Subject: Walking orthoses for our clinics, 20 sets a year

Hello,

We run the walking school of a rehabilitation centre. People with paralysed legs learn to walk here on crutches. We need two kinds of reciprocating gait orthosis: worn frames that keep knees and ankles stiff and couple the hips, so that extending one flexes the other. Clinics take a set of one of each, made to measure.

The first is simple, has no power supply and leaves the space between the thighs free. The second is for people who tire quickly. It bears their weight, stops the legs from crossing, and has powered soles that grow 40 mm thicker, so that the other foot swings clear. It should walk 450 m on one filling or charge, and its electrics should last 5 hours. If the supply fails in mid-step, the sole must not collapse.

Wearers weigh up to 100 kg; allow 1,000 N on one foot. Our gait laboratory gives 35 N m at each hip, and at each knee 35 N m in the first frame and 70 N m in the second. Steps should reach 320 mm. Wearers must sit with hips and knees at 90 degrees, and work every release with one hand, as the other holds a crutch.

For the first set, hips and knees lie about 875 and 505 mm above the sole of the foot for the one wearer, 820 and 400 mm for the other. A set may weigh 17 kg, and neither frame may be wider than 600 mm. Expect sweat, and grit on the floor. Our crutches have two buttons each, on a three-pole 3.5 mm plug.

We can pay 14,000 euros a set. The maker is an orthopaedic workshop with a small machine shop: it has a three-axis mill, and no money for moulding tools.

Kind regards

**Design reasoning**

## What walking asks of the frames

A is the unpowered frame, B the weight-bearing one. Steps set the hip stops: A swings 15 degrees each way, 2 × 880 × sin 15° = 456 mm; B swings 12, 2 × 885 × sin 12° = 368 mm.

Three load cases matter: 35 N m through the hip coupling, the locked knees, and the roll over the toe on B's stiff ankle. There, 1,000 N acts 146 mm ahead of the ankle line and points almost at the hip. It passes 134 mm from the stirrups' top screws, which makes 134 N m.

## Two layouts, not one frame with options

| Choice | Taken | Also weighed | Why it loses |
|---|---|---|---|
| A's legs | one bar outside each | double uprights | the inner bar fills the space between the thighs |
| A's hips | one push-pull cable | shaft behind the back | adds shaft, blocks, cranks and bars to the simple frame |
| B's hips | cranks on a rear shaft | cable | the shaft also turns cams for the switches that tell which leg is ahead |
| B's soles | toggles carry, a small cylinder moves them | a piston carries the wearer | 1,000 N at 5.5 bar needs a 48 mm bore and 470 cm³ of free gas a step: 40 litres last 31 m |
| Frame | cut aluminium bars | carbon laminate | adds moulds for each wearer |

## A: one knob frees hip and knee

The catch plate rocks on a bronze bush and carries the cable 59 mm above the hip. At the end of a step the cable takes 35,000 / (59 × cos 15°) = 614 N. Ball joint and swaged stud are rated at 1 and 5 kN. The strand also has to push; its buckling load in the sheath has to be worked out before release.

A 6 mm plunger locks the thigh to that plate, with about 35,000 / 38 = 920 N on its nose. The nose tapers by 3 degrees, to take up play without being pushed out. The drawn knob stays open in a side slot, so one hand can free one hip after the other.

The knee needs no second hand. The catch plate's rim is a cam; as the wearer sits, a lever on it draws the knee catch by wire. Leaning forward to 110 degrees frees the sitting knee, and a 300 N gas strut helps it to straighten. The catch's tooth bears at 20 mm, so its 8 mm dowel takes 1,750 N in double shear: 17 MPa.

## B: 35 N m across the back

Rockers at the hips drive 50 mm cranks, one up and one down, which reverses the motion. The left bar's lever shrinks to 35.4 mm at one end of the step, so it carries 990 N. The 15 mm shaft with its 9.5 mm bore sees 63 MPa of torsion away from its pin holes, whose edges have yet to be worked out for fatigue. Each 5 mm crank pin sees 35,000 / 15 / 19.6 = 119 MPa. Spherical bearings let the U-bar flex without binding the shaft.

Between the thighs, four short links and a floating block keep the legs from crossing. The links point at the hip axis, so the legs still swing about it.

## B: knees that their load can't open

Each leg has two hinges with 35 N m each. The tooth bears at about 17.6 mm: 1,990 N. The pawl's flank is undercut by 0.8 degrees, so load draws it in. The price is 0.8 degrees of play, 6 mm at the footplate. A hoop behind the knee lifts both pawls with one hand.

## B: a sole that folds into 40 mm

The cylinder moves only the 7 N tray, and only in the air. A 10 mm bore at 5.5 bar gives 43 N, less its return spring. Two toggles with 29.4 mm links then stand 3 mm past dead centre. The wearer's weight presses them against their stop with 2 × 1,000 × 3 / 29.2 = 205 N, so no gas is needed to stand. If the sole lands early, but after about 22 mm of its travel, a pawl on a rack of seven 3 mm steps carries the wearer; before that, the sole folds back.

Each step uses about 29 cm³ of gas, so a 40-litre cartridge gives 1,380 steps of 0.37 m.

## B: the stiff ankle

Two stirrups, 4.76 × 28 mm, share the 134 N m: 108 MPa at the top screw hole. Their cut edges are polished against cracks. The inner shank upright must joggle from knee to foot, and is 42 mm deep there. In 4.76 mm plate it would see an estimated 157 MPa, mostly from twist, and 6061-T6 endures only about 150 that comes and goes with each step. So it is 6.35 mm thick, which leaves about 157 × (4.76 / 6.35)² × sin 37° / sin 34° = 95 MPa. Its bends have an inner radius of 25 mm, nearly four times the thickness, so that it doesn't crack.

## Pieces, materials and making

At 20 sets a year, nothing gets a tool of its own beyond drilling jigs and forms.

| Family | Material | Process | What that asks |
|---|---|---|---|
| Flat bars, plates, lugs | 7075-T6 | laser, holes finished in jigs | stock thicknesses |
| Hip heads, bearing blocks, cranks | 7075-T6 | milled in two or three set-ups, A's thigh heads in five | features from few sides |
| Bent frame bars, leg bands | 6061-T6 | laser, brake or rolls | wide bends |
| Sole trays | 6061-T6 | laser, rolled, welded | a weldable alloy |
| Catches, plunger, shaft | stainless 420 | milled, turned or cut from tube; hardened | ground running faces |
| Knee pawls and hoop | stainless 304 | milled; bent tube | weldable to each other |
| Pivot hubs | 16MnCr5 | turned, case-hardened, ground | plain steps |
| A's leg shells | polypropylene, 4 mm | vacuum-formed over a cast of the leg | flared sides |
| Girdles, heel cups | ABS sheet | shaped hot over forms | one thickness |
| Boxes | PA12 | powder printing | no mould |
| Straps, pads | webbing, foam | cut | flat blanks |

Bearings, struts, cylinders, valves, regulator, cartridge and 9 V battery are bought.

## Hoses and wires

B's 4 mm gas tubes and five-core cables run behind the outer uprights and pass in front of the hip axis, so sitting slackens them. The box has two 3.5 mm sockets for the crutches. The valves are open without current: a thin sole thickens once it is lifted.

The footplate fits either foot, so it has a cable hole on each side of the heel. The filter cloth doesn't reach the spare one, and a blind grommet keeps grit out of it.

## Building and servicing

A: build hips and legs aside, join them to the back tube, then fit cables, trunk bars, straps and pads. B: hang the sole works under the footplate, screw on the tray, build the legs, fit U-bar, shaft and hips, join the legs, pin the floating block between them, then add girdles, boxes, belts and lines. Slotted stirrups set B's shank length. Cartridge and battery are reached from outside.

## Check against the brief

| Target | Verdict |
|---|---|
| Sole 40 mm thicker | met by calculation: 2√(29.4² − 3²) − 18 = 40.5, less 0.3 for play in six pin holes, makes 40.2; links of 29 mm would miss by 0.6 |
| 450 m a filling | missed at the 320 mm steps asked for: 1,380 × 0.32 = 442 m, against 510 m with full ones; needs a bigger cartridge or less dead volume |
| 5 hours | met by calculation: 5 hours at 0.1 A take 0.5 Ah, and the lithium block is rated at 1.2; a cheaper alkaline one gives about 0.4 Ah at that current, or 4 hours; still to be tested |
| No collapse | locked toggles hold without gas, and the pawl from about 22 mm of travel; missed before that, as the sole folds back |
| 1,000 N; 35 and 70 N m | to be proof-loaded, once the give of A's 4 mm shells at the ankle is calculated |
| Weight borne, B | not shown; the share that the frame takes off the legs has to be worked out |
| 320 mm steps | met: 456 and 368 |
| Sitting at 90 degrees | met: A's hips bend to 110 degrees, B's hips and all knees to 90; B's knee straps have to be eased for it |
| One-handed release | each release needs one hand, once its joint is unloaded; to be tried with wearers |
| Free space between thighs, A | met: inside the legs, nothing reaches more than 18 mm above the knee axis |
| Legs kept from crossing, B | the links hold the thigh brackets 29 mm apart; the legs' sideways give is still to be calculated and tested |
| Wearers' hip and knee heights | met: axes at 880 and 510, 885 and 465 mm over the floor, less 4 and 65 mm of sole under the foot |
| 17 kg | budget 13.3 kg, overrun by 2.1: the pieces add up to an estimated 15.4; not shown until weighed, with any bigger cartridge |
| 600 mm wide | met: about 475 and 515, over gauge and hose |
| Sweat and grit | stainless locks, filter cloth under the insole, but hubs and bearings of plain steel that rely on grease; plating or seals to be settled, then tested |
| Crutch plugs | met: two three-pole 3.5 mm sockets, each with three wires for two buttons |
| 14,000 euros | not costed, and has to be before release; served by cut bars, printed boxes, bought units and plates that fit either foot |

Weak spots: A's plunger depends on a seat cut to about 0.1 mm, and a window shows whether it is home. B's joggled upright rests on an estimate, and has yet to pass a fatigue test.

## Soles that can fold, hips that can stay unlocked

Besides what the table asks for, two changes aren't in the model that follows yet. They hold up its release, as do the fatigue test of B's joggled upright and the other open points above. B's rack needs steps for the first 22 mm too; whether its pawl can carry 1,000 N at that slant has to be worked out. A's bending hip must throw the drawn knob out of its slot, as a forgotten one leaves the hip free when the wearer rises; what pushes the knob, and at which angle, has to be worked out.

design.py (build123d, millimetres) builds the pieces and their assembly, and ends with product, the parts list, where each made piece names the folder of its shop programs. Its other words: bodies: what moves as one, the first standing still; joins: how the copies of a body hold; joints: a tree, each at 0 in the pose drawn; stops: copies that meet at the end of a range; loops: pins that close a linkage; couples: gears, screws, belts and cables; followers: pushed along until they touch; springs: their two ends; cables: drawn only; order: each copy with the way it comes from, and how far; show: about six seconds of the product at work; slings: cloth or cord fast to two bodies; carries: the load of its use; yearly: how many are made in a year; spec: the ratings, loads, sizes and flows of such a product; drives: what moves each axis; balances: it walks, flies, swims or balances. Part 1 of 5:

FILE: design.py
"""Two reciprocating gait orthoses, side by side.

A is the passive, cable-linked one: a bar outside each leg, plastic ankle-foot shells, gas struts at the knees.
B is the load-bearing one: double uprights, a rear linkage, a medial link and soles that gas makes 40 mm thicker.
Both face -y, so the wearer's left is +x. A size along x counts from the middle of its own orthosis.
"""

import contextlib
import functools
import math

from build123d import *


A_X, B_X = -450, 450  # middles of the two orthoses

# ---- Stock
HARD_ALU, ALU = "aluminium 7075-T6", "aluminium 6061-T6"
CASE_STEEL, LOCK_STEEL, STAINLESS = "case-hardening steel 16MnCr5", "stainless steel 420", "stainless steel 304"
RACE, CASED = "bearing steel 100Cr6", "case-hardened sheet steel"
SHEET_15, SHEET_19, SHEET_23, SHEET_30 = 1.52, 1.9, 2.28, 3.04
PLATE_48, PLATE_64, PLATE_79, PLATE_95 = 4.76, 6.35, 7.94, 9.53
WEB, WEB_WIDE, WEB_MID, WEB_NARROW = 2, 50, 38, 25  # webbing, faced with hook and loop
LAP = WEB + 0.1  # from one layer of webbing to the next, where it is folded back
LINING, LINER, PAD = 4, 6, 8  # cloth-faced foam
CLEAR = {3: 3.4, 4: 4.5, 5: 5.5}  # clearance holes
SNUG = 5.1  # holes for M5 screws that carry a joint's moment in shear
SUNK = {3: 6.8, 5: 11.3}  # countersinks for ISO 10642
RIVET_HOLE, JOINT_RIVET, JOINT_RIVET_HOLE = 4.1, 5, 5.1  # aluminium rivets of 4; stainless ones in B's knees
BURR, STRAP_WASHER, STRAP_END = (4.1, 16, 1.5), (5.3, 15, 1.2), 20  # bore, outside and thickness under each rivet or screw on webbing, and the webbing beyond it
LEAD, MILLED = 0.4, 1.7  # lead-in of seats and pins; radius of milled inside corners
PIVOT, PIVOT_THREAD, PIVOT_SHORT, PIVOT_LONG = 8, 6, 6.5, 12  # shoulder screws
LINK_T = 6.2  # links, release levers and sole pawls are faced, and have 0.3 of end play on their shoulder screws
PIVOT_END = 8  # radius of a link round one of them
STOP_PIN, STOP_SEAT, TRACK_PLAY = 5, 4.98, 0.4  # hardened ISO 8734 dowels that run in curved tracks
HOOK_EYE, HOOK_HOLE = PIVOT / 2, 4  # radius of an ear in which a spring is hooked, and its hole
HOOK = HOOK_EYE + 0.68  # from the middle of such an ear, or of a pin, to the coils; the hooks are left undrawn

# ---- Hip pivot, one size for both orthoses
HUB_D, HUB_LONG, HUB_THREAD, HUB_FLANGE, HUB_FLANGE_T = 12, 30.3, 8, 18, 2
HUB_SEAT, HUB_PRESS, HUB_RACE = 12, 12.03, 11.98  # reamed seat in the trunk head, the hub there, and its journal, 12 f7
HIP_BUSH, BUSH_SEAT = (12.02, 14.03, 6), 14.01  # a wrapped bush to ISO 3547 takes its bore from its seat, 14 H7, in A's thigh head and B's rocker
HIP_EYE_T = 9
CAP_D, CAP_T, CAP_SHANK, CAP_PINS = 30, 4, 14, 20
THRUST_D, THRUST_T, THRUST_SUNK, THRUST_WASHER = 26, 4, 3.5, 1  # AXK 1226 with two AS 1226
NEEDLE_D, NEEDLE_LONG, NEEDLE_SUNK = 16, 10, 0.15  # HK 1210; its lips lie under the faces that take thrust

# ---- A: hip
A_HIP_Z, A_KNEE_Z, A_HUB_X = 880, 510, 197.5
A_STEP, SIT, A_STOOP = 15, 90, 110  # degrees each way in walking; hips and knees in sitting; hips as the wearer leans forward to rise
A_EYE = 19
A_BUSH_T, A_CATCH_T, A_HEAD_T = 6.3, 5, 14  # the bush is faced last, so that the measured stack just fills the hub
CATCH_SHIM = (26, 37, 1.5)  # DIN 988; it leaves the catch plate 0.3 of end play
A_CATCH_X = A_HUB_X + HIP_EYE_T + 0.2
A_HEAD_X = A_HUB_X + HIP_EYE_T + A_BUSH_T + 0.5
A_CABLE_X, A_LEVER = A_HEAD_X + A_HEAD_T / 2, 59
A_SLOPE_Z, A_SLOPE, A_CATCH_TOP = 32.5, 15, 48  # the sloping faces that meet over the axis
A_TOP_FRONT, A_TOP_REAR, A_RAMP_REAR = -9, 17, 24  # the upper face runs on as a ramp, which presses the plunger in as the wearer rises
A_TRACK_R = 25
PLUNGER_D, PLUNGER_Y, PLUNGER_FLOOR, PLUNGER_Z, PLUNGER_LONG, PLUNGER_TRAVEL = 6, 11, 11, 25, 16, 7
PLUNGER_TAIL, PLUNGER_TAIL_LONG, PLUNGER_ROOT = 4, 21, 0.5  # the tail, with a radius at its root, runs in a bore under the spring, so that the plunger is guided over some 30 mm
# The tapered nose enters the catch plate with 0.2 to spare, and wedges on the rear wall of a bore that leans as much. It locks itself even when greased, and takes up 0.08 of play.
PLUNGER_NOSE, PLUNGER_TAPER, PLUNGER_SEAT, PLUNGER_SPARE = 7, 3, 6.5, 1.5  # length and degrees of the nose, the bore, and the travel left for wear
KNOB_Z, KNOB_D, KNOB_REACH = 29, 11, 18
GATE_W, GATE_Y = 3.175, PLUNGER_Y + 2.5  # the drawn knob is swung 40 degrees outward into this side slot, which holds the plunger open
GATE_Z = KNOB_Z - PLUNGER_TRAVEL - 1.5 + GATE_W / 2
SIGHT_X, SIGHT_Z = A_CABLE_X - A_CATCH_X + 2, 39  # an arched window in the catch plate shows that the plunger is home
TAIL_FLOOR = PLUNGER_Z - PLUNGER_TAIL_LONG - PLUNGER_TRAVEL - 1
A_HEAD_HALF, A_HEAD_LONG, A_HEAD_BOSS_Z, A_HEAD_BOSS_T = 15, 152, -38, 6.4
A_HEAD_SCREWS, A_GRUB_Z = (-100, -135), -47
# The catch plate's rim is a cam. A lever behind the thigh head rides on it and draws the knee's wire, which is nowhere in reach: by 4.5 mm from 42 to 94 degrees
# of hip flexion, so that the knee can bend, and by 9 mm in the stoop, which frees the sitting knee for the struts to lift the wearer.
CAM_DWELL, CAM_RISE, CAM_HOLLOW, CAM_LOBE = 23.4, (216, 8), (166, 7), (-20.4, 23, 4)  # radius; angle and radius at each end of the dwell; the lobe for the stoop
RELEASE_AT, RELEASE_HUB, RELEASE_NOSE, RELEASE_END, RELEASE_ARM, RELEASE_LIFT = (9, -30), 7, 261, 3, 15, 35
RELEASE_EAR, RELEASE_EAR_T, WIRE_HOLE = (28.5, -48), 4, 2.5  # the ear that covers the lever and holds the adjuster
ADJUSTER_X, ADJUSTER_THREAD, ADJUSTER_HEAD = -2.6, 16, 8
A_TRUNK_SCREWS, A_TRUNK_HEAD_TOP = (86, 108), 118
ANCHOR_Y, ANCHOR = 80, (16, 18)
CROSS_CORE, CROSS_CABLE, CROSS_SHEATH = 2.5, 6, 9  # a 1 x 19 steel strand pulls and pushes, and the tight nylon tubes over it keep it from buckling in the sheath
FERRULE_THREAD, FERRULE_NOSE, FERRULE_D, FERRULE_TAIL, FERRULE_GRIP = 10, 28, 13, 20, 12
CROSS_ARCH = [(213, 158, 78), (178, 198, 135), (114, 208, 208), (0, 214, 245, (-1, 0, 0))]  # x, y, z over the hip
BALL_D, SOCKET_D, SOCKET_LONG = 10, 15, 25  # DIN 71802, 10 x M6
SWAGE_IN, SWAGE_THREAD, SWAGE_HEX, SWAGE_D, SWAGE_LONG, SWAGE_GRIP = 7, 14, (7, 5), 5, 61, 32  # a stud is swaged on each end of the strand, and its shank never leaves the ferrule
BALL_THREAD, STUD_LONG, SOCKET_DEEP = 6, 12.5, 11.5

# ---- A: trunk
A_BAR_W = 20
A_TRUNK_X, A_CHEST_X = A_HUB_X + HIP_EYE_T + PLATE_64 / 2, 160
A_TRUNK_BEND = 32  # wide, so that the hard plate bends without cracking
A_TRUNK_BAR = [(A_TRUNK_X, 76), (A_TRUNK_X, 138, A_TRUNK_BEND), (A_CHEST_X, 290, A_TRUNK_BEND), (A_CHEST_X, 378)]  # (x, z over the hip)
A_WAIST_LEAN = math.degrees(math.atan2(A_TRUNK_X - A_CHEST_X, A_TRUNK_BAR[2][1] - A_TRUNK_BAR[1][1]))
A_CHEST_Z, A_WAIST_Z, A_FRONT_Y = 348, 232, -100
A_BACK_Y = 110  # the chest strap's rear half, against which the wearer extends the trunk
TUBE_D, TUBE_WALL, TUBE_Z, TUBE_BACK, TUBE_BEND = 19.05, 1.5, 50, 190, 65
TUBE_BLOCK, TUBE_SEAT, TUBE_BLOCK_Y, TUBE_SCREWS = 26, 19.2, (32, 74), (42, 64)
TUBE_X = A_HUB_X - TUBE_BLOCK / 2
BACK_TUBE = [(-TUBE_X, TUBE_BLOCK_Y[0]), (-TUBE_X, TUBE_BACK, TUBE_BEND), (TUBE_X, TUBE_BACK, TUBE_BEND), (TUBE_X, TUBE_BLOCK_Y[0])]
BACK_BAND_H, BACK_BAND_T, BACK_SCREW_Y = 60, 3, 98
BACK_PAD_TOP, BACK_PAD_LOW, BACK_PAD_NOTCH = 28, -142, 16  # from the tube's height
GUARD_D, GUARD_END, GUARD_H, GUARD_Z, GUARD_X, GUARD_BORE, GUARD_OFF = 76, 52, 80, 113, 198, 24, 7

# ---- A: knee and shank
A_SHANK_X = 186.9  # inner face of the shank bar at the knee
A_PLATE_X = A_SHANK_X + PLATE_64
KNEE_THRUST_D, KNEE_THRUST_T, KNEE_HUB_D, KNEE_NEEDLE_D, A_KNEE_T = 21, 4, 8, 12, 8  # AXK 0821 with two AS 0821, and HK 0808
A_KNEE_X = A_PLATE_X + PLATE_79 + KNEE_THRUST_T
A_THIGH_X = A_KNEE_X + A_KNEE_T
A_CHANNEL = A_THIGH_X + PLATE_79 - A_HEAD_X  # floor of the thigh head's channel
A_GRUB_X = A_CHANNEL - PLATE_79 / 2
A_KNEE_GAP, A_CHEEK_T = 2 * KNEE_THRUST_T + A_KNEE_T, 5  # between the knee plate and the outer cheek
KNEE_HUB_LONG = PLATE_79 + A_KNEE_GAP + A_CHEEK_T
A_KNEE_R, A_KNEE_TRACK, A_KNEE_PIN_ANGLE, A_KNEE_SCREWS = 22, 15.5, -45, (32, 50)
A_KNEE_PIN, A_KNEE_SEAT = 6, 5.98
CATCH_PIN, CATCH_SEAT, CATCH_BORE = 8, 7.98, 8.05  # a dowel in double shear
CATCH_AT, CATCH_T, CATCH_TAIL, NOTCH_W, NOTCH_DEEP = (-22, -28), 11.6, 34, 7, 4
# Half drawn, the catch clears the standing notch but not the taller shoulder that holds the sitting knee against the strut; fully drawn, it clears both.
CATCH_DRAWN, CATCH_LIFT, SHOULDER_R, SHOULDER_ANGLE = 21, 22, 27, 260
A_SHANK_SCREWS, DETENT_Z, RELEASE_Z, DETENT_FLOOR, DETENT_REAR, DETENT_BALL = (-33, -59), -45, -53, 7, 9.5, 5
STRUT_TOP, STRUT_FOOT = (30, 200), (31, -42)  # from the knee
STRUT_X = A_PLATE_X + PLATE_79 + PIVOT_LONG / 2
STRUT_TUBE, STRUT_BODY, STRUT_ROD, STRUT_EYE, STRUT_T, STRUT_END, STRUT_ROD_LONG = 18, 122, 8, 16, 10, 20, 117  # 8/18, stroke 80
SLEEVE_Z = (62, 170)
SHELL_T, SHELL_SHIM, SHELL_TAPER = 4, 1.5, 0.064  # the shell's outer side leans in by this much a millimetre
A_BEND_Z, A_BAR_END = 440, 195
A_SHELL_RIVETS, A_SHIN_Z, A_SHIN_Y = (340, 280, 220), 408, -62
FLAT_HEAD = (9.5, 1)  # rivets in the shells have such a head toward the leg, under 6 mm of foam
SHIN_WIRE, SHIN_FOLD, SHIN_RING_Y, SHIN_LAP = 3, 8, -24, 90  # the strap goes through a ring on the inner side, and closes back on itself over this length
# The leg model that a shell is formed on, from over the knee round the heel to the toes:
# y and z of its back or sole, lean of the section, inner x, outer x, depth to the widest line, fullness, depth beyond it
LAST = [(73, 635, 0, 22, 193.5, 73, 2.2, 54), (68, 550, 0, 52, 188.4, 68, 2.2, 50), (63, 465, 0, 77, 183, 63, 2.2, 46),
        (69, 380, 0, 84, 177.5, 69, 2.2, 42), (62, 295, 0, 88, 172.1, 62, 2.2, 40), (51, 215, 0, 91, 167, 51, 2.2, 36),
        (45, 145, 3, 92, 162.5, 45, 2.2, 36), (54, 78, 21, 90, 163, 46, 2.2, 58), (62, 10, 45, 89, 164, 50, 2.3, 66),
        (3, 4, 64, 91, 177, 40, 3, 48), (-60, 4, 82, 96, 203, 30, 3.5, 30), (-128, 4, 90, 102, 220, 26, 4, 20),
        (-200, 4, 90, 106, 224, 24, 4, 15), (-272, 4, 90, 110, 228, 24, 4, 15)]
FLARE = (0.001, 0.0055)  # of the leg and of the foot, for each millimetre: the shell comes off the model
SHELL_MID_X, SHELL_TOP, SHELL_WING = 128, 444, 528
SHELL_FRONT = [(-20, 300, 300), (-1, 106, 70), (-53, 40, 80), (-125, 13, 100), (-215, 13), (-215, -10), (100, -10)]  # trim line (y, z)
SHELL_OUTER = [(100, SHELL_TOP), (-20, SHELL_TOP, 25), *SHELL_FRONT]
SHELL_INNER = [(100, SHELL_TOP), (38, SHELL_TOP, 12), (30, SHELL_WING, 22), (-32, SHELL_WING, 22), *SHELL_FRONT]
SHELL_TOE = [(40, 320), (40, -72), (92, -82, 20), (112, -150, 60), (138, -178, 30), (204, -152, 50), (215, -104, 30), (240, -90), (240, 320)]  # in plan
TOE_LEAN = 20  # the toe is cut at a slant, which skives its edge
TAN = 4  # thickness of the ankle pads

# ---- B: legs
B_HIP_Z, B_KNEE_Z, FOOT_X = 885, 465, 125
B_STEP, B_LEAN = 12, 6  # each way from the trunk's forward lean: 6 degrees of extension to 18 of flexion
BAR_W, BAR_T = 19, PLATE_48
FOOT_HALF = 61
STIRRUP_X = FOOT_HALF + SHEET_30  # from the foot's middle
TONGUE_T = 4.6
PAWL_T = 4.35  # the knee's pawl falls in freely between the riveted cheeks
SHANK_OUT = FOOT_X + STIRRUP_X + 1.5 * BAR_T  # middles of the uprights
SHANK_IN = FOOT_X - STIRRUP_X - 1.5 * BAR_T
THIGH_OUT = SHANK_OUT - (BAR_T + TONGUE_T) / 2
MEDIAL_T = 16
MEDIAL_X = MEDIAL_T / 2 + PIVOT_SHORT + 0.1  # inner face of the brackets
THIGH_IN = MEDIAL_X + PLATE_95 + BAR_T / 2
SHANK_TOP_IN = THIGH_IN + (BAR_T + TONGUE_T) / 2
MEDIAL_DROP, MEDIAL_UPPER, MEDIAL_LINK, MEDIAL_SLOT = 140, 14, 65, 8
MEDIAL_LEAN = math.degrees(math.atan2(MEDIAL_UPPER, MEDIAL_DROP))  # the links point at the hip's axis
MEDIAL_LOWER = MEDIAL_UPPER + MEDIAL_LINK * math.sin(math.radians(MEDIAL_LEAN))
MEDIAL_Z = B_HIP_Z - MEDIAL_DROP - MEDIAL_LINK * math.cos(math.radians(MEDIAL_LEAN))
MEDIAL_SCREWS, MEDIAL_SWING = (656, 684), (-41, 33.8)  # a front link swings until it meets the rear one
# A spring pulls on the tail of each front link, in line with its lower pivot: the links stand up again after sitting, and the block lies midway between the legs.
MEDIAL_TAIL, MEDIAL_ANCHOR, MEDIAL_TAIL_ANGLE = 26, 62, -41
MEDIAL_BUSH, MEDIAL_SEAT = (8.02, 10.03, 6), 10.01  # ISO 3547, in a seat 10 H7
BAND_H, LINER_H, BAND_HOLES, BAND_FRONT = 45, 53, 12, -13
TOP_BAND_Z, LOW_BAND_Z, CALF_BAND_Z = (696, 770), 594, 335  # the top band slopes from its inner to its outer end
TOP_BAND_DEEP, LOW_BAND_DEEP, CALF_BAND_DEEP = 100, 85, 75
JOGGLE_Z, SHANK_END = (389, 361), 174
JOGGLE_BEND, JOGGLE_T = 28, PLATE_64  # the joggle takes all the room between the rivets of the knee and those of the calf band
# The stiff ankle carries 134 N m as the wearer rolls over the toe. Stirrups and shank uprights are deeper for it, and their edges are polished.
SHANK_W, JOGGLE_W = 28, 42  # the inner upright is deepest where the knee's moment twists its joggle
STIRRUP_SLOTS, STIRRUP_SLOT, STIRRUP_TOP = (186, 208, 230, 252, 274), 15, 286  # a screw in each slot
STIRRUP_SCREWS = (16, 38, 60)  # over the footplate

# ---- B: knee
KNEE_PIN, KNEE_PIN_THREAD, KNEE_GRIP = 9, 6, BAR_T + 2 * SHEET_23
TONGUE_R, TONGUE_ROOT, TONGUE_END, KNEE_STOP_R, TOOTH_ANGLE = 20, 14, -70, 17, 35
PAWL_Z, PAWL_HUB, PAWL_REACH, PAWL_LIFT = 29.5, 8, 24.2, 17
# The tooth's flank is an arc about the pawl's pivot, so the pawl swings freely past it while the knee is straight. The pawl's flank is undercut:
# the knee gives by that angle until the two lie flat on each other, and its load then draws the pawl in, greased or dry.
PAWL_UNDERCUT, PAWL_TIP = 0.8, 1.5  # degrees about the knee's axis; the tip's radius clears the tooth's root
KNEE_STRAP_Z, KNEE_RIVET_PITCH, CHEEK_TOP = (63, -48), 28, 85  # each strap has a screw of its own, between two rivets that clamp metal only
CHEEK_RIVETS, TONGUE_RIVETS = ((z - KNEE_RIVET_PITCH / 2, z + KNEE_RIVET_PITCH / 2) for z in KNEE_STRAP_Z)
BAIL_D, BAIL_WALL, BAIL_RISE, BAIL_DROP, BAIL_START, BAIL_DEEP, BAIL_BEND = 6.35, 1.2, 22, 4.5, 24, 112, 60
BAIL_EAR = (-19, 77)  # on the upright; the spring pulls the pawl's horn up to it, under the knee strap
KNEE_TAIL, INSTEP_TAB = (-112, 17), (-5, 92)  # loose ends of straps: from and to along x
KNEE_FRONT, KNEE_PAD_Z, KNEE_PAD_H = -72, 475, 180  # one pad reaches over the kneecap and is sewn to both straps; they swivel on their screws, and are eased for sitting

# ---- B: hip and rear linkage
B_HUB_X, SHIM, SHIM_PLAY = 188, 0.5, 0.1  # the outer shim is picked from a set, so that the measured stack keeps this end play on the hub
B_EYE, B_HEAD_EYE = 22, 20
ROCKER_T, ROCKER_R, ROCKER_TRACK, ROCKER_LOW, SIT_PIN_ANGLE = 6, 30, 23, -47, 230
ROCKER_WINDOWS = (((0, -25, 7), (18, -29, 7), (20, -10, 5)), ((19, 4, 5), (12, 15, 4.5)))
ROCKER_X = B_HUB_X + HIP_EYE_T + SHIM
B_HEAD_X = ROCKER_X + ROCKER_T + SHIM
B_HEAD_T = B_HUB_X + HUB_LONG - (THRUST_T - THRUST_SUNK) - B_HEAD_X
B_HEAD_HALF, B_HEAD_LONG, B_HEAD_TAPER = 14, 145, -60
B_HEAD_POCKET, B_HEAD_POCKET_DEEP = ((2, -24, 8), (-7, -40, 8), (1, -53, 8)), 13  # behind the rocker
B_HEAD_SCREWS = (-82, TOP_BAND_Z[1] - B_HIP_Z + BAND_HOLES, TOP_BAND_Z[1] - B_HIP_Z - BAND_HOLES)
LOCK_AT, LOCK_LIFT, LOCK_TOOTH, LOCK_BELOW, LOCK_TAIL = (-24, -46), 18, (20, 28), 10, 80
LOCK_SPRING_Y, LOCK_SPRING_LONG, LOCK_SPRING_BORE, LOCK_HEEL = -8, 33, 6.1, 7
LOCK_SPRING_Z = LOCK_AT[1] - LOCK_BELOW - LOCK_SPRING_LONG
B_STEP_Z = LOCK_AT[1] - LOCK_BELOW / math.cos(math.radians(LOCK_LIFT)) - (B_HEAD_HALF - LOCK_AT[0]) * math.tan(math.radians(LOCK_LIFT))
B_BOSS_Z, B_BOSS_T, B_TRUNK_SCREWS, PELVIC_BELT_Z = (38, 86), 24, (50, 77), 63.5
U_BAR_T, U_BAR_BACK, U_BAR_CORNER, U_BAR_BEND, U_BAR_SCREW = PLATE_95, 157.5, 67, 48, 15
U_BAR_H, U_BAR_BACK_H, U_BAR_TAPER = 22, 52, (130, 215)  # its arms, and its back, which the cross bar bends; the taper between them counts from each end
U_BAR_X = B_HUB_X - U_BAR_T / 2
CRANK, CRANK_ANGLE, CROSS_Y, CROSS_D, CROSS_STOCK, CROSS_BORE = 50, 33, 182, 15, 15.875, 9.525  # the cross bar is a thick tube, hardened and ground
CRANK_X, CRANK_T, CRANK_HUB, CRANK_HUB_T, CRANK_PIN = 147, 8, 13, 18, 5
LATERAL_W, LATERAL_WAIST, LATERAL_STRAIGHT, LATERAL_END = 22, 17, 102, 18
# Spherical plain bearings to ISO 12240-1, lined with PTFE: bore, outside, widths of the inner and the outer ring, ball. They let the frame flex, and take up the errors of its bends.
ROD_BEARING, BAR_BEARING = (8, 16, 8, 5, 13), (15, 26, 12, 9, 22)  # GE 8 C and GE 15 C
# A cranked bar pulls its eyes sideways, away from rocker and crank. Each outer ring is pressed in with retaining compound, against a shoulder next to its rocker or crank.
ROD_SEAT, ROD_SEAT_DEEP, ROD_SHOULDER = ROD_BEARING[1] - 0.02, 5.5, 13.5
LATERAL_OFF = (ROD_BEARING[2] - ROD_BEARING[3] - PLATE_64) / 2 + ROD_SEAT_DEEP  # from the face of rocker or crank to the bar's middle
BLOCK_X, BLOCK_BASE, BLOCK_BASE_T, BLOCK_T, BLOCK_HALF, BLOCK_TOP, BLOCK_SCREWS = 102, 40, 8, 12, 17, 38, (-27, -13)
BAR_BEARING_X = (BLOCK_T - BAR_BEARING[3]) / 2  # from the block's middle
CAM_X, CROSS_R = BAR_BEARING_X + BAR_BEARING[2] / 2, CROSS_D / 2 - 0.02
CAM_R, CAM_OFF, CAM_T = 17, 6, 7
SWITCH_L, SWITCH_H, SWITCH_T, SWITCH_PITCH, SWITCH_HINGE = 19.8, 10.2, 6.4, 9.5, (-8.6, 7.6)  # subminiature, roller lever
SWITCH_REACH, SWITCH_RISE, SWITCH_ROLLER, SWITCH_SLOPE = 16, 3.4, 4.8, 7.5

# ---- B: trunk
B_TOP, GIRDLE_T = 1294, 3
PELVIC_Z, PELVIC_BEND, PELVIC_FRONT = (-80, -72, 32, 54), 124, -35  # from the hip: lower edge at the ends and back, upper edge at both
PELVIC_SCREW_X = 35
CHEST_Z, CHEST_BACK, CHEST_BEND, CHEST_SCREWS = (1238, 1293, 1222, 1272), 133, 62, (1262, 1283)
BELT_FRONT, BELT_CORNER, BELT_BEND, LOOP_AT, LOOP_W, RING_WIRE = -112, 72, 80, 36, 14, 4
BELTS = {"pelvic": (B_HIP_Z + PELVIC_BELT_Z, 11), "waist": (1072, 12), "chest": (1248, 24)}  # height at the uprights, sag
CHEST_PAD_H, KEEPER_W, KEEPER_H = 88, 20, 78  # two keepers bridge the belt, and are stuck on the pad's cloth face
HARNESS_X, HARNESS_Z, HARNESS_LEAN, HARNESS_JOINT, HARNESS_LONG = 102, 1246, 5.5, 97, 352
GAS_X, GAS_Z, BOTTLE_D, BOTTLE_LONG, REGULATOR_D, REGULATOR_H = 231, 1124, 38, 124, 36, 56
REGULATOR_SCREWS, REGULATOR_PAD = (14, 38), 22
CASE, CASE_Z, CASE_LID = (50, 104, 26), 1117, 6  # battery case: along y, z and x
INSERT_HOLE, INSERT_LONG = 4, 4  # heat-set M3 inserts, under the lid that is opened for each new battery
BOX, BOX_Z, WALL, BOX_LID = (70, 106, 26), 118, 2, 2.5  # control box, and its middle over the hip
BOX_SCREWS, BOX_RIVETS, GLANDS, GLAND_THREAD, JACKS = (-38, 38), 14, (-17, 17), 8, (-12, 12)
BRACKET_T, BRACKET_FOOT, BRACKET_WINDOW = SHEET_23, 17, (50, 58, 8)  # behind the box
BOARD, BOARD_HOLES, BOARD_Z = (62, 60, 1.6), (27, 26), 10
PLUGS = {"J1": (2, 0, -1), "J2": (5, -17, -1), "J3": (5, 17, -1), "J4": (2, -7, -1), "J5": (2, 7, -1), "J6": (3, -12, 1), "J7": (3, 12, 1)}  # JST PH: ways, x, edge
BUZZER_AT, SOUND_HOLE, SOUND_PITCH = (-21, 7), 3.5, 5
PLUG_PITCH, PLUG_Y, PLUG_DEEP, PLUG_H = 2, 22.5, 8.2, 4.8

# ---- B: sole
FOOT_TOE, FOOT_HEEL, TOE_R, HEEL_R = -205, 85, 50, 35
TREAD_T, MIDSOLE_T, SOLE_ROOM, SOLE_STROKE, INSOLE_T = 2, 14, 40, 40.8, 3
TOE_BREAK, TOE_SPRING = -146, B_STEP  # ahead of the front toggle the tread rises as far as the leg tilts, so that the stiff ankle rolls over there and never over the tip
TRAY_Z = TREAD_T + MIDSOLE_T + SHEET_30  # floor inside the lower tray
FOOT_Z = TRAY_Z + SOLE_ROOM + SHEET_30  # top of the footplate
SKIRT_LOW, TRAY_GAP, TRAY_SHIFT = 14, 2, 4  # the tray's wall never leaves the skirt
SKIRT_T, TRAY_WALL_T = SHEET_19, SHEET_15  # the skirt takes the knocks at the toe
# Both toggles fold forward. A tie bar joins their knees, so that the tray stays level and neither toggle locks or unlocks alone.
TOGGLE, TOGGLE_HALF, TOGGLE_PIN, TOGGLE_ARMS, TOGGLE_END = 29.4, 23.8, 5, (4.2, 14.7, 15, 20.5), 5
FRONT_TOGGLE, REAR_TOGGLE = TOE_BREAK, 52
OVER_CENTRE = 3  # the tie bar's horn meets a hanging stop so far past dead centre: grit falls off it, and a grain of 2 mm would still leave the toggles locked
TOGGLE_FOLDED = 2 * TOGGLE - SOLE_STROKE
TOGGLE_Z = (SOLE_ROOM - TOGGLE_FOLDED) / 2
TOGGLE_KNEE = math.sqrt(TOGGLE ** 2 - TOGGLE_FOLDED ** 2 / 4)
SOLE_DROP = 2 * math.sqrt(TOGGLE ** 2 - OVER_CENTRE ** 2) - TOGGLE_FOLDED  # of the locked tray
TIE_H, TIE_NECK, TIE_EYE, TIE_HORN = 9, 6, 5.5, (7, 14)  # the neck passes between the hubs of the folded front links
CLEVIS_GAP, CLEVIS_CHEEK, CLEVIS_LONG, CLEVIS_FLOOR, TOGGLE_STOP = 24, PLATE_64, 20, 3.5, (20, 5, 33)
LUG_X, LUG_END, LUG_RIM = CLEVIS_GAP + CLEVIS_CHEEK / 2, 7, 4.5  # metal round a shoulder screw, and beyond a fixing screw
GUIDE_TOP, GUIDE_FOOT = -35, 28  # the guide link takes the push of walking between footplate and tray
GUIDE_RUN, GUIDE_Z = GUIDE_FOOT - GUIDE_TOP, (SOLE_ROOM + SOLE_STROKE / 2) / 2
GUIDE = math.hypot(GUIDE_RUN, SOLE_STROKE / 2)
RETURN_AT, LUG_SCREWS = (-22, LUG_END), (-29, 6)  # in each guide lug, from the link's pivot: the pin of the spring that lifts the tray, and the screws
CLICK_AT, CLICK_LONG, CLICK_CRANK, CLICK_TIP, CLICK_CORNER = (-110, SOLE_ROOM - 7.5), 48, 14, 4, 0.6
CLICK_STOWED, CLICK_HOME, CLICK_HORN = 55, -16, (6, 2.5)  # degrees behind the plumb line; reach and radius of the horn that lies under the footplate
RACK_STEPS, RACK_RISE, RACK_ANGLE, RACK_GAP, RACK_RUN = 7, 3, 5, 0.7, 2.5  # the top step lies just under the locked sole's pawl
CLICK_LUG_X, CLICK_SCREW, RACK_SCREWS = 12, 8, (-126, -113)
CLICK_X = CLICK_LUG_X + (PLATE_64 + PIVOT_SHORT) / 2
CYL_TUBE, CYL_CAP, CYL_CAP_LONG, CYL_LONG, CYL_ROD, CYL_TIP, CYL_EYE, CYL_EYE_T, CYL_STROKE = 11.3, 15, 12, 100, 4, 114, 7, 10, 50  # 10 x 50
CYL_X, ROD_EYE, ROD_EYE_T = TOGGLE_ARMS[3] + 0.1 + CYL_EYE_T / 2, 18, 7.8
CLICK_FACE = CYL_X - ROD_BEARING[2] / 2  # the rod eye's shoulder screw seats on it
REED, REED_Y = (4.5, 22, 5), -69.5  # the switch on the cylinder closes in the last 1.5 mm of its work, with the toggles past centre
VALVE, VALVE_AT, VALVE_SCREW, CHECK_VALVE = (15, 44, 18), (43.5, 6), 15, (8, 12)
SOLE_TUBE = [(46, -52, 30), (33, -70, 35), (16, -56, 34), (12, -24, 27)]  # a loop of 160 mm from valve to cylinder
FEED_AT, FEED_D, FEED_APART, SENSOR, SENSOR_Y = (43.5, 64), 11, 2, (15, 270, 0.5), -62  # the sensor reaches from heel to toe
VENTS, VENT_D = [(x, y) for y in (-168, -84, -48, -12, 26) for x in (-14, 14)] + [(0, -184), (0, -66), (0, -30), (0, 8)], 12
SCREEN_T = 0.3  # filter cloth under the insole lets the sole breathe, and keeps the shoe's dirt out of it
CUP_T, CUP_H, CUP_BACK, CUP_BEND, CUP_HOLE = 3, 48, 71, 57, 10.5
FOOT_STRAPS = {"instep": (-62, 24, 46, WEB_MID), "toe": (-128, 9, 33, WEB_NARROW)}  # y and height of the rivet, height of the arch, width


# ================================================================ Drawing aids

def polar(radius, angle, about=(0, 0)):
    return about[0] + radius * math.cos(math.radians(angle)), about[1] + radius * math.sin(math.radians(angle))


def course(points, closed=False):
    """Straights and arcs through corners (u, v) or (u, v, radius): for each its start, direction, length and turn in degrees."""
    spots, legs, count = [Vector(p[0], p[1]) for p in points], [], len(points)
    ways = [(spots[(k + 1) % count] - spots[k]).normalized() for k in range(count if closed else count - 1)]
    turns = [math.degrees(math.atan2(ways[k - 1].cross(ways[k]).Z, ways[k - 1].dot(ways[k]))) if len(p) > 2 else 0 for k, p in enumerate(points)]
    backs = [p[2] * math.tan(math.radians(abs(t) / 2)) if t else 0 for p, t in zip(points, turns)]
    for k, way in enumerate(ways):
        after = (k + 1) % count
        straight = (spots[after] - spots[k]).length - backs[k] - backs[after]
        if straight > 1e-6:
            legs.append((spots[k] + way * backs[k], way, straight, 0))
        if turns[after]:
            legs.append((spots[after] - way * backs[after], way, points[after][2] * math.radians(abs(turns[after])), turns[after]))
    return legs


def on_leg(leg, share, left=0.0):
    start, way, length, turn = leg
    side = Vector(-way.Y, way.X)
    if not turn:
        return start + way * length * share + side * left
    radius, angle = length / math.radians(turn), math.radians(turn * share)
    return start + side * radius + (way * math.sin(angle) - side * math.cos(angle)) * (radius - left)


def edges_of(legs, left=0.0):
    return [Edge.make_three_point_arc(*(on_leg(leg, t, left) for t in (0, 0.5, 1))) if leg[3] else Edge.make_line(on_leg(leg, 0, left), on_leg(leg, 1, left)) for leg in legs]


def length_of(points):
    return sum(leg[2] for leg in course(points))


def beside(points, left):
    """The same course, moved to its left."""
    spots, moved = [Vector(p[0], p[1]) for p in points], []
    ways = [(b - a).normalized() for a, b in zip(spots, spots[1:])]
    for p, spot, a, b in zip(points, spots, [ways[0], *ways], [*ways, ways[-1]]):
        spot += Vector(-a.Y - b.Y, a.X + b.X) * (left / (1 + a.dot(b)))
        moved.append((spot.X, spot.Y, *(r - left * math.copysign(1, a.cross(b).Z) for r in p[2:])))
    return moved


def mirrored(points):
    return [(-p[0], *p[1:]) for p in points]


def u_shape(half, front, back, radius):
    return [(-half, front), (-half, back, radius), (half, back, radius), (half, front)]


def rounded(points):
    """A polygon whose corners may have a radius."""
    face = Face(Wire(edges_of(course(points, closed=True))))
    return face if face.normal_at().Z > 0 else -face


def lever(*wheels):
    """The outline that runs anticlockwise round circles (u, v, radius); a negative radius is a hollow."""
    spans = []
    for (u0, v0, r0), (u1, v1, r1) in zip(wheels, wheels[1:] + wheels[:1]):
        way = math.atan2(v1 - v0, u1 - u0) + math.asin((r0 - r1) / math.hypot(u1 - u0, v1 - v0))
        out = Vector(math.sin(way), -math.cos(way))
        spans.append(Edge.make_line(Vector(u0, v0) + out * r0, Vector(u1, v1) + out * r1))
    return Face(Wire(spans + [Edge.make_tangent_arc(a @ 1, a % 1, b @ 0) for a, b in zip(spans, spans[1:] + spans[:1])]))


def strip(points, thick):
    """The edge-on section of a bent strip."""
    one, other = (edges_of(course(points), way * thick / 2) for way in (1, -1))
    return Face(Wire([*one, Edge.make_line(one[-1] @ 1, other[-1] @ 1), *other[::-1], Edge.make_line(other[0] @ 0, one[0] @ 0)]))


def track(radius, first, last, pin=STOP_PIN):
    """The curved slot in which a stop pin runs from one angle to the other."""
    spare = math.degrees(TRACK_PLAY / 2 / radius)
    with BuildSketch() as slot:
        SlotArc(Edge.make_three_point_arc(*(polar(radius, a) for a in (first + spare, (first + last) / 2, last - spare))), pin + TRACK_PLAY)
    return slot.sketch


def discs(spots, d, mode=Mode.SUBTRACT):
    with Locations(*spots):
        Circle(d / 2, mode=mode)


def patch(u0, u1, v0, v1, mode=Mode.ADD):
    with Locations(((u0 + u1) / 2, (v0 + v1) / 2)):
        Rectangle(u1 - u0, v1 - v0, mode=mode)


def soften(sketch, spots, radius):
    """Rounds the corners of the sketch that lie nearest to the spots."""
    for spot in spots:
        fillet(sketch.vertices().sort_by_distance(spot)[0], radius)


def rod(at, way, d, long, mode=Mode.ADD):
    with Locations(Plane(at, z_dir=way)):
        Cylinder(d / 2, long, align=(Align.CENTER, Align.CENTER, Align.MIN), mode=mode)


def funnel(at, way, d, half_angle=45):
    """A countersink, a lead-in or a drill's point, d across at its mouth."""
    with Locations(Plane(at, z_dir=way)):
        Cone(d / 2, 0, d / 2 / math.tan(math.radians(half_angle)), align=(Align.CENTER, Align.CENTER, Align.MIN), mode=Mode.SUBTRACT)


def drill(spots, way, d, deep, mouth=0.0):
    for at in spots:
        rod(at, way, d, deep, Mode.SUBTRACT)
        if mouth:
            funnel(at, way, mouth)


def tap_blind(spots, way, d, core, deep, drilled):
    for at in spots:
        rod(at, way, d, deep, Mode.SUBTRACT)
        rod(at, way, core, drilled, Mode.SUBTRACT)
        funnel(Vector(at) + Vector(way) * drilled, way, core, 59)


def turned(profile):
    """Adds the solid of revolution about z of the points (radius, z)."""
    revolve(Plane.XZ * rounded(profile), Axis.Z)


def bent(points, thick, wide, corner=0.0, plane=Plane.XY):
    """Adds a strip that follows a course in the plane, with rounded corners."""
    with BuildPart() as blank:
        extrude(plane * strip(points, thick), amount=wide / 2, both=True)
        if corner:
            fillet(blank.edges().filter_by(GeomType.LINE).filter_by(lambda e: abs(e.length - thick) < 1e-4), corner)
    add(blank.part)


def wrapped(points, thick, outline):
    """Adds a blank of this outline (along the course, z) that is rolled to a course in plan."""
    legs, flat = course(points), rounded(outline)

    def place(p, left):
        along = p.X
        for leg in legs:
            if along <= leg[2] or leg is legs[-1]:
                return on_leg(leg, along / leg[2], left) + Vector(0, 0, p.Y)
            along -= leg[2]

    rims = []
    for edge in flat.edges():
        count = max(6, round(edge.length / 3))
        rims.append(Face.make_surface_from_curves(*(Edge.make_spline([place(edge @ (k / count), way * thick * 0.7) for k in range(count + 1)], parameters=list(range(count + 1))) for way in (1, -1))))
    box = flat.bounding_box()
    stock = Solid.extrude(Pos(0, 0, box.min.Y - 5) * strip(points, thick), (0, 0, box.size.Y + 10))
    add(min(stock.split(Shell(rims), keep=Keep.ALL), key=lambda s: s.bounding_box().size.Z))


def bent_rod(points, d, wall=0.0, closed=False):
    """Adds a rod or tube that follows a course in plan."""
    legs = course(points, closed)
    with BuildSketch(Plane(legs[0][0], z_dir=legs[0][1])) as section:
        Circle(d / 2)
        if wall:
            Circle(d / 2 - wall, mode=Mode.SUBTRACT)
    sweep(section.sketch, Wire(edges_of(legs)))


def make_flat(outline, thick, holes=(), plane=Plane.YZ):
    """A plate of this outline with through holes (spots, diameter)."""
    with BuildPart() as plate:
        with BuildSketch(plane):
            add(outline)
            for spots, d in holes:
                discs(spots, d)
        extrude(amount=thick)
    return plate.part


def make_ring(bore, outside, long):
    with BuildPart() as ring:
        turned([(bore / 2, 0), (outside / 2, 0), (outside / 2, long), (bore / 2, long)])
    return ring.part


def bar(low, high, wide=BAR_W, corner=5):
    return rounded([(-wide / 2, low, corner), (wide / 2, low, corner), (wide / 2, high, corner), (-wide / 2, high, corner)])


def in_line(heights, y=0):
    return [(y, z) for z in heights]


X, Y, Z = Vector(1, 0, 0), Vector(0, 1, 0), Vector(0, 0, 1)


# ================================================================ Hip pivot, springs and straps

HUB_PROFILE = [(HUB_THREAD / 2, 0), (HUB_FLANGE / 2, 0), (HUB_FLANGE / 2, HUB_FLANGE_T), (HUB_PRESS / 2, HUB_FLANGE_T), (HUB_PRESS / 2, HIP_EYE_T - 0.1),
               (HUB_RACE / 2, HIP_EYE_T), (HUB_RACE / 2, HUB_LONG - LEAD), (HUB_RACE / 2 - LEAD, HUB_LONG), (HUB_THREAD / 2, HUB_LONG)]


def make_hip_hub():
    with BuildPart() as hub:
        turned(HUB_PROFILE)
    return hub.part


def stud(d, long, relief):
    """The profile of a male thread from its tip, z = -long, to the shoulder at z = 0."""
    core = 0.39 * d
    return [(core, -long), (d / 2, d / 2 - core - long), (d / 2, core - d / 2 - relief), (core, -relief), (core, 0)]


def make_bearing_screw(d=CAP_D, thick=CAP_T, thread=HUB_THREAD, shank=CAP_SHANK, pins=CAP_PINS):
    """A broad-headed screw for a pin spanner."""
    with BuildPart() as screw:
        turned([(0, thick), (d / 2, thick, thick / 2), (d / 2, 0), *stud(thread, shank, 0.3 * thread)[::-1], (0, -shank)])
        drill([(way * pins / 2, 0, thick) for way in (1, -1)], -Z, 3, thick / 2)
    return screw.part


def hub_seat(x):
    """The hub's press fit in a trunk head, and the recess for its flange."""
    drill([(x, 0, 0)], X, HUB_SEAT, HIP_EYE_T)
    drill([(x, 0, 0)], X, HUB_FLANGE + 0.4, HUB_FLANGE_T)
    funnel((x + HUB_FLANGE_T, 0, 0), X, HUB_SEAT + 2 * LEAD)


CATCH_TAIL_Y = CATCH_AT[0] + 4  # rear face of the catch's tail
DETENT_BALL_Y = CATCH_TAIL_Y - 1
DETENT_FRONT = CATCH_AT[0] + Vector(1, 3 - CATCH_TAIL).rotate(Axis.Z, CATCH_LIFT).X + 3  # the tail's round corner stops on it
SPRINGS = {  # wire, outside, active coils, free length, fitted length
    "plunger": (0.55, 5.6, 8, 19.5, PLUNGER_Z - PLUNGER_FLOOR),  # 4 N
    "catch": (0.7, 4.8, 19, 30, DETENT_FLOOR - DETENT_BALL_Y - DETENT_BALL / 2),  # 10 N
    "lock": (0.9, 5.7, 24, 44.5, LOCK_SPRING_LONG),  # 25 N, which is 5 N at the lever's tail
    "bail": (1, 7, 26, 27, BAIL_EAR[1] - PAWL_Z - 2 * HOOK),  # it pulls with 17 N; the pair hold the hoop down with 6 N, over ten times its weight
    "medial": (0.7, 6.2, 25, 18.5, MEDIAL_ANCHOR - MEDIAL_TAIL - 2 * HOOK),  # it pulls with 4 N; the pair right the block six times as hard as its weight topples it
    "sole": (1, 10.5, 26, 28, math.hypot(GUIDE_RUN, SOLE_ROOM - 2 * RETURN_AT[1]) - 2 * HOOK),  # it pulls with 14 to 24 N, and lifts the tray of 7 N with 9 to 12
}
BAR_FOOT = PAWL_Z + PAWL_HUB / math.cos(math.radians(PAWL_LIFT)) + BAR_W / 2 * math.tan(math.radians(PAWL_LIFT))  # the lifted pawl stops on it


def make_spring(kind):
    wire, outside, _, _, fitted = SPRINGS[kind]
    return make_ring(outside - 2 * wire, outside, fitted)


def half_strap(half, front, radius, lap, back=STRAP_END):
    """One of two like straps that close over each other with hook and loop; it is fixed at x = half, y = 0."""
    return [(half, back), (half, front, radius), (-lap, front)]


def make_half_strap(points, wide, holes=((0, RIVET_HOLE),)):
    with BuildPart() as strap:
        bent(points, WEB, wide, 4)
        with BuildSketch(Plane.YZ.offset(points[0][0] - WEB)):
            for z, d in holes:
                with Locations((WEB / 2, z)):
                    SlotCenterToCenter(WEB, d)  # the outer strap sits one thickness further out
        extrude(amount=2 * WEB, mode=Mode.SUBTRACT)
    return strap.part


def make_pad(points, thick, high, corner):
    long = length_of(points)
    with BuildPart() as pad:
        wrapped(points, thick, [(1, -high / 2, corner), (long - 1, -high / 2, corner), (long - 1, high / 2, corner), (1, high / 2, corner)])
    return pad.part


def eye(end, way, side, fold=RING_WIRE + WEB):
    """The corners of webbing that comes along way, goes round a ring's wire at its end, and is laid back on itself."""
    end, way, side = Vector(end), Vector(way).normalized(), Vector(side).normalized()
    spots = ((end, fold / 2), (end + side * fold, fold / 2), (end - way * 8 + side * fold, 4), (end - way * 17 + side * LAP, 4))
    return [(p.X, p.Y, radius) for p, radius in spots]


def make_strap(points, wide, hole):
    with BuildPart() as strap:
        bent(points, WEB, wide, 4)
        drill([(points[0][0] - WEB, 0, 0)], X, hole, 2 * WEB)
    return strap.part


def make_patch(wide, high, thick, corner):
    return make_flat(bar(-high / 2, high / 2, wide, corner), thick, plane=Plane.XZ)


# ================================================================ A: hip

def slope_z(y):
    return A_SLOPE_Z + y * math.tan(math.radians(A_SLOPE))

def make_a_trunk_head(side=1):
    arm = (ANCHOR_Y, A_LEVER - 3, 14)
    with BuildPart() as head:
        with BuildSketch(Plane.YZ):
            add(lever((0, 0, A_EYE), (36, 22, -15), arm, (22, 75, -10), (4, A_TRUNK_HEAD_TOP - 8, 8), (-4, A_TRUNK_HEAD_TOP - 8, 8), (-52, 66, -40)))
            discs([(0, A_TRACK_R)], STOP_SEAT)
            discs(in_line(A_TRUNK_SCREWS) + [(y, TUBE_Z) for y in TUBE_SCREWS], 5)
            discs([(ANCHOR_Y, A_LEVER)], CLEAR[5])
        extrude(amount=HIP_EYE_T)
        hub_seat(0)
        if side < 0:
            mirror(about=Plane.YZ, mode=Mode.REPLACE)
    return head.part


def make_a_bush():
    with BuildPart() as bush:
        out = THRUST_D / 2 - 0.03
        turned([(6 + LEAD, 0), (out - LEAD, 0), (out, LEAD), (out, A_BUSH_T - LEAD), (out - LEAD, A_BUSH_T), (6 + LEAD, A_BUSH_T), (6, A_BUSH_T - LEAD), (6, LEAD)])
    return bush.part


PLUNGER_R, TAIL_R, NOSE_SLOPE = PLUNGER_D / 2 - 0.03, PLUNGER_TAIL / 2 - 0.03, math.tan(math.radians(PLUNGER_TAPER))
PLUNGER_PROFILE = [(PLUNGER_R, 0), (PLUNGER_R, PLUNGER_LONG - PLUNGER_NOSE), (PLUNGER_R - (PLUNGER_NOSE - LEAD) * NOSE_SLOPE, PLUNGER_LONG - LEAD)]
SEAT_WAY = -Z.rotate(Axis.X, PLUNGER_TAPER)
SEAT_Y = PLUNGER_Y + PLUNGER_R - (A_CATCH_TOP - PLUNGER_Z - PLUNGER_LONG + PLUNGER_NOSE) * NOSE_SLOPE + PLUNGER_SEAT / 2 / SEAT_WAY.Z  # of the bore's upper mouth


def make_a_catch_plate(side=1):
    """Turns on the bush; its head reaches over the thigh head and carries the cable's ball stud."""
    reach, cable_x, lug = A_HEAD_X + A_HEAD_T - 1 - A_CATCH_X, A_CABLE_X - A_CATCH_X, polar(A_HEAD_HALF + 4, 180 - A_STOOP, polar(27, 270 - A_STOOP))
    (first, rise), (last, hollow) = CAM_RISE, CAM_HOLLOW
    cam = [CAM_LOBE, (*polar(CAM_DWELL + hollow + 0.1, last), -hollow), (0, 0, CAM_DWELL), (*polar(CAM_DWELL - rise + 0.1, first), rise)]
    with BuildPart() as plate:
        with BuildSketch(Plane.YZ):
            add(lever((0, 0, A_EYE), (A_RAMP_REAR - 8, 30, 8), (A_RAMP_REAR - 4, A_CATCH_TOP - 4, 4), (A_TOP_FRONT + 3, A_CATCH_TOP - 3, 3), (*lug, 4), *cam))
            add(track(A_TRACK_R, 90 - A_STEP, 90 + A_STEP), mode=Mode.SUBTRACT)
            discs([(0, 0)], THRUST_D)
        extrude(amount=A_CATCH_T)
        with BuildSketch(Plane.YZ):
            add(rounded([(A_TOP_FRONT, slope_z(A_TOP_FRONT)), (A_RAMP_REAR, slope_z(A_RAMP_REAR)), (A_RAMP_REAR, A_CATCH_TOP, 4), (A_TOP_FRONT, A_CATCH_TOP, 3)]))
            discs([lug], 8, Mode.ADD)  # the thigh head comes up against this as the seated wearer leans forward
        extrude(amount=reach)
        with BuildSketch(Plane.YZ.offset(SIGHT_X)):
            SlotCenterPoint((PLUNGER_Y, slope_z(PLUNGER_Y)), (PLUNGER_Y, SIGHT_Z), GATE_W)
        extrude(amount=reach, mode=Mode.SUBTRACT)
        drill([(cable_x, 0, A_CATCH_TOP)], -Z, BALL_THREAD, 18)
        drill([Vector(cable_x, SEAT_Y, A_CATCH_TOP) - SEAT_WAY], SEAT_WAY, PLUNGER_SEAT, 18)
        if side < 0:
            mirror(about=Plane.YZ, mode=Mode.REPLACE)
    return plate.part


RELEASE_TAIL, RELEASE_WAY = polar(RELEASE_ARM, -RELEASE_LIFT / 2, RELEASE_AT), Z.rotate(Axis.X, -RELEASE_LIFT / 2)


def make_a_release_lever():
    """Its nose lies on the cam, and its tail swings as far above the level as below it. The hip's axis is its origin."""
    hub, nose = (*RELEASE_AT, RELEASE_HUB), (*polar(A_EYE + RELEASE_END, RELEASE_NOSE), RELEASE_END)
    with BuildPart() as arm:
        with BuildSketch(Plane.YZ):
            add(lever(nose, hub, (*RELEASE_TAIL, RELEASE_END), hub, (6, -16, -7)))
            discs([RELEASE_AT], PIVOT)
        extrude(amount=LINK_T)
        drill([Vector(LINK_T / 2, *RELEASE_TAIL) + RELEASE_WAY * 4], -RELEASE_WAY, WIRE_HOLE, 8)
    return arm.part


def make_a_thigh_head(side=1):
    half, mid, (ear_y, ear_z) = A_HEAD_HALF, A_HEAD_T / 2, RELEASE_EAR
    blade = (0, 0, A_EYE), (-half - 20, -20, -20), (8 - half, 8 - A_HEAD_LONG, 8), (half - 8, 8 - A_HEAD_LONG, 8)
    eared = lever(*blade, (half + 4, ear_z - 4, -4), (ear_y - 2, ear_z + 2, 2), (ear_y - 10, RELEASE_AT[1] + 5, 10), (A_TOP_REAR - 2, 15, 2))
    with BuildPart() as head:
        with BuildSketch(Plane.YZ) as outline:
            add(lever(*blade, (half + 20, -20, -20)))
            add(rounded([(-18, 5), (A_TOP_REAR, 0), (A_TOP_REAR, slope_z(A_TOP_REAR)), (A_TOP_FRONT, slope_z(A_TOP_FRONT))]))
            soften(outline, [(A_TOP_REAR, 8)], 6)
        extrude(amount=A_HEAD_T)
        with BuildSketch(Plane.YZ):
            add(eared)
        extrude(amount=RELEASE_EAR_T)
        with BuildSketch(Plane.YZ):
            add(eared)
            patch(-40, 40, -A_HEAD_LONG - 1, A_HEAD_BOSS_Z, Mode.INTERSECT)
        extrude(amount=-A_HEAD_BOSS_T)
        with BuildSketch(Plane.YZ.offset(A_CHANNEL)):
            add(bar(-A_HEAD_LONG - 10, A_HEAD_BOSS_Z - 3, A_BAR_W + 0.2, 4))  # channel for the thigh bar
        extrude(amount=-A_CHANNEL - A_HEAD_BOSS_T, mode=Mode.SUBTRACT)
        drill([(0, 0, 0)], X, BUSH_SEAT, A_HEAD_T)
        for x, way in ((0, X), (A_HEAD_T, -X)):
            drill([(x, 0, 0)], way, THRUST_D + 0.4, THRUST_SUNK)
            funnel(Vector(x, 0, 0) + way * THRUST_SUNK, way, BUSH_SEAT + 2 * LEAD)
        drill([(A_HEAD_T, 0, z) for z in A_HEAD_SCREWS], -X, CLEAR[5], A_HEAD_T)
        drill([(mid, PLUNGER_Y, PLUNGER_FLOOR)], Z, PLUNGER_D, 30)
        funnel((mid, PLUNGER_Y, PLUNGER_FLOOR), -Z, PLUNGER_D - 0.3, 59)
        drill([(mid, PLUNGER_Y, TAIL_FLOOR)], Z, PLUNGER_TAIL, PLUNGER_FLOOR - TAIL_FLOOR)
        funnel((mid, PLUNGER_Y, TAIL_FLOOR), -Z, PLUNGER_TAIL, 59)
        with BuildSketch(Plane.XZ.offset(-PLUNGER_Y)):
            with Locations((mid, KNOB_Z + (PLUNGER_SPARE - PLUNGER_TRAVEL) / 2)):
                SlotOverall(PLUNGER_TRAVEL + PLUNGER_SPARE + 3, GATE_W, rotation=90)  # for the knob's stem
        extrude(amount=-8, mode=Mode.SUBTRACT)
        with BuildSketch(Plane.YZ.offset(mid)):
            SlotCenterPoint((A_TOP_REAR, GATE_Z), (GATE_Y, GATE_Z), GATE_W)
        extrude(amount=mid, mode=Mode.SUBTRACT)
        drill([(A_GRUB_X, -half, A_GRUB_Z)], Y, 5, half - A_BAR_W / 2 + 2)
        drill([(0, *RELEASE_AT)], X, PIVOT_THREAD, A_HEAD_T)
        drill([(ADJUSTER_X, RELEASE_TAIL[0], ear_z)], Z, 5, A_HEAD_BOSS_Z - ear_z)
        if side < 0:
            mirror(about=Plane.YZ, mode=Mode.REPLACE)
    return head.part


def make_a_plunger():
    with BuildPart() as plunger:
        turned([(0, -PLUNGER_TAIL_LONG), (TAIL_R - LEAD, -PLUNGER_TAIL_LONG), (TAIL_R, LEAD - PLUNGER_TAIL_LONG), (TAIL_R, 0, PLUNGER_ROOT), *PLUNGER_PROFILE,
                (PLUNGER_PROFILE[-1][0] - LEAD, PLUNGER_LONG), (0, PLUNGER_LONG)])
        drill([(0, 3, KNOB_Z - PLUNGER_Z)], -Y, 3, PLUNGER_D)
    return plunger.part


def make_a_release_knob():
    """Its M3 stem screws into the plunger."""
    neck = KNOB_REACH - math.sqrt(KNOB_D ** 2 / 4 - 1.5 ** 2)
    with BuildPart() as knob:
        with BuildSketch(Plane.XZ):
            with BuildLine():
                Polyline((0, KNOB_REACH + KNOB_D / 2), (0, 0), (1.2, 0), (1.5, 0.3), (1.5, neck))
                ThreePointArc((1.5, neck), (KNOB_D / 2, KNOB_REACH), (0, KNOB_REACH + KNOB_D / 2))
            make_face()
        revolve(axis=Axis.Z)
    return knob.part


def make_a_sheath_ferrule():
    """Swaged on the sheath, and held in the anchor between its shoulder and a nut: the sheath is pushed and pulled."""
    bore = CROSS_CABLE + 0.3
    with BuildPart() as ferrule:
        turned([(bore / 2, -FERRULE_NOSE), *stud(FERRULE_THREAD, FERRULE_NOSE, 3), (FERRULE_D / 2, 0), (FERRULE_D / 2, FERRULE_TAIL), (bore / 2, FERRULE_TAIL)])
        drill([(0, 0, FERRULE_TAIL)], -Z, CROSS_SHEATH + 0.1, FERRULE_GRIP)
        funnel((0, 0, FERRULE_TAIL - FERRULE_GRIP), -Z, CROSS_SHEATH + 0.1, 59)
    return ferrule.part


ANCHOR_AT = A_CABLE_X - A_HUB_X - HIP_EYE_T


def make_a_cable_anchor():
    """The post on the trunk head in which the sheath ends."""
    with BuildPart() as post:
        with BuildSketch(Plane.YZ):
            RectangleRounded(*ANCHOR, 2)
        extrude(amount=ANCHOR_AT + 9)
        drill([(ANCHOR_AT, ANCHOR[0] / 2, 0)], -Y, FERRULE_THREAD + 0.2, ANCHOR[0])
        drill([(0, 0, 0)], X, 5, ANCHOR_AT)
    return post.part


# ================================================================ A: trunk

def on_trunk_bar(z):
    """The point on the outer face of the leaning part of a trunk bar at this height, and the way out of that face."""
    lean = math.radians(A_WAIST_LEAN)
    out = Vector(math.cos(lean), 0, math.sin(lean))
    return Vector(A_TRUNK_X - (z - A_TRUNK_BAR[1][1]) * math.tan(lean), 0, z) + out * PLATE_64 / 2, out


def make_a_trunk_bar():
    with BuildPart() as upright:
        bent(A_TRUNK_BAR, PLATE_64, A_BAR_W, 6, Plane.XZ)
        drill([(A_TRUNK_X + PLATE_64 / 2, 0, z) for z in A_TRUNK_SCREWS], -X, SNUG, PLATE_64)
        drill([(A_CHEST_X + PLATE_64 / 2, 0, A_CHEST_Z)], -X, RIVET_HOLE, PLATE_64)
        at, out = on_trunk_bar(A_WAIST_Z)
        drill([at], -out, RIVET_HOLE, PLATE_64)
    return upright.part


def make_a_tube_block():
    with BuildPart() as block:
        with BuildSketch(Plane.XZ.offset(-TUBE_BLOCK_Y[1])):
            RectangleRounded(TUBE_BLOCK, TUBE_BLOCK, 4)
        extrude(amount=TUBE_BLOCK_Y[1] - TUBE_BLOCK_Y[0])
        drill([(0, TUBE_BLOCK_Y[1], 0)], -Y, TUBE_SEAT, TUBE_BLOCK_Y[1], TUBE_SEAT + 2 * LEAD)
        drill([(-TUBE_BLOCK / 2, y, 0) for y in TUBE_SCREWS], X, CLEAR[5], TUBE_BLOCK)
    return block.part


def make_a_back_tube():
    with BuildPart() as tube:
        bent_rod(BACK_TUBE, TUBE_D, TUBE_WALL)
        for way in (1, -1):
            drill([(way * (TUBE_X + TUBE_D / 2), y, 0) for y in TUBE_SCREWS], -X * way, CLEAR[5], TUBE_D)
            drill([(way * (TUBE_X - TUBE_D / 2), BACK_SCREW_Y, 0)], X * way, 3.2, TUBE_D)
    return tube.part


BACK_BAND = beside(u_shape(TUBE_X, TUBE_BLOCK_Y[1] + 2, TUBE_BACK, TUBE_BEND), -(TUBE_D + BACK_BAND_T) / 2)
BACK_PAD = beside(u_shape(TUBE_X, TUBE_BACK - TUBE_BEND - 4, TUBE_BACK, TUBE_BEND), -(TUBE_D + PAD) / 2 - BACK_BAND_T)


def make_a_back_band():
    with BuildPart() as band:
        bent(BACK_BAND, BACK_BAND_T, BACK_BAND_H, 10)
        drill([(-TUBE_X, BACK_SCREW_Y, 0)], X, CLEAR[4], 2 * TUBE_X)
    return band.part


def make_a_back_pad():
    long = length_of(BACK_PAD)
    with BuildPart() as pad:
        wrapped(BACK_PAD, PAD, [(20, BACK_PAD_TOP, 45), (42, BACK_PAD_LOW - 4, 42), (long / 2, BACK_PAD_LOW + BACK_PAD_NOTCH, 200),
                                (long - 42, BACK_PAD_LOW - 4, 42), (long - 20, BACK_PAD_TOP, 45)])
    return pad.part


def make_a_hip_guard():
    """A foam roll over the joint between trunk head and trunk bar."""
    with BuildPart() as guard:
        with BuildSketch(Plane.XZ):
            with BuildLine():
                ThreePointArc((GUARD_END / 2, -GUARD_H / 2), (GUARD_D / 2, 0), (GUARD_END / 2, GUARD_H / 2))
                Polyline((GUARD_END / 2, GUARD_H / 2), (0, GUARD_H / 2), (0, -GUARD_H / 2), (GUARD_END / 2, -GUARD_H / 2))
            make_face()
        revolve(axis=Axis.Z)
        drill([(GUARD_OFF, 0, GUARD_H / 2)], -Z, GUARD_BORE, GUARD_H)
    return guard.part


A_CHEST_STRAP = half_strap(A_CHEST_X + (PLATE_64 + WEB) / 2, A_FRONT_Y, 60, 60)
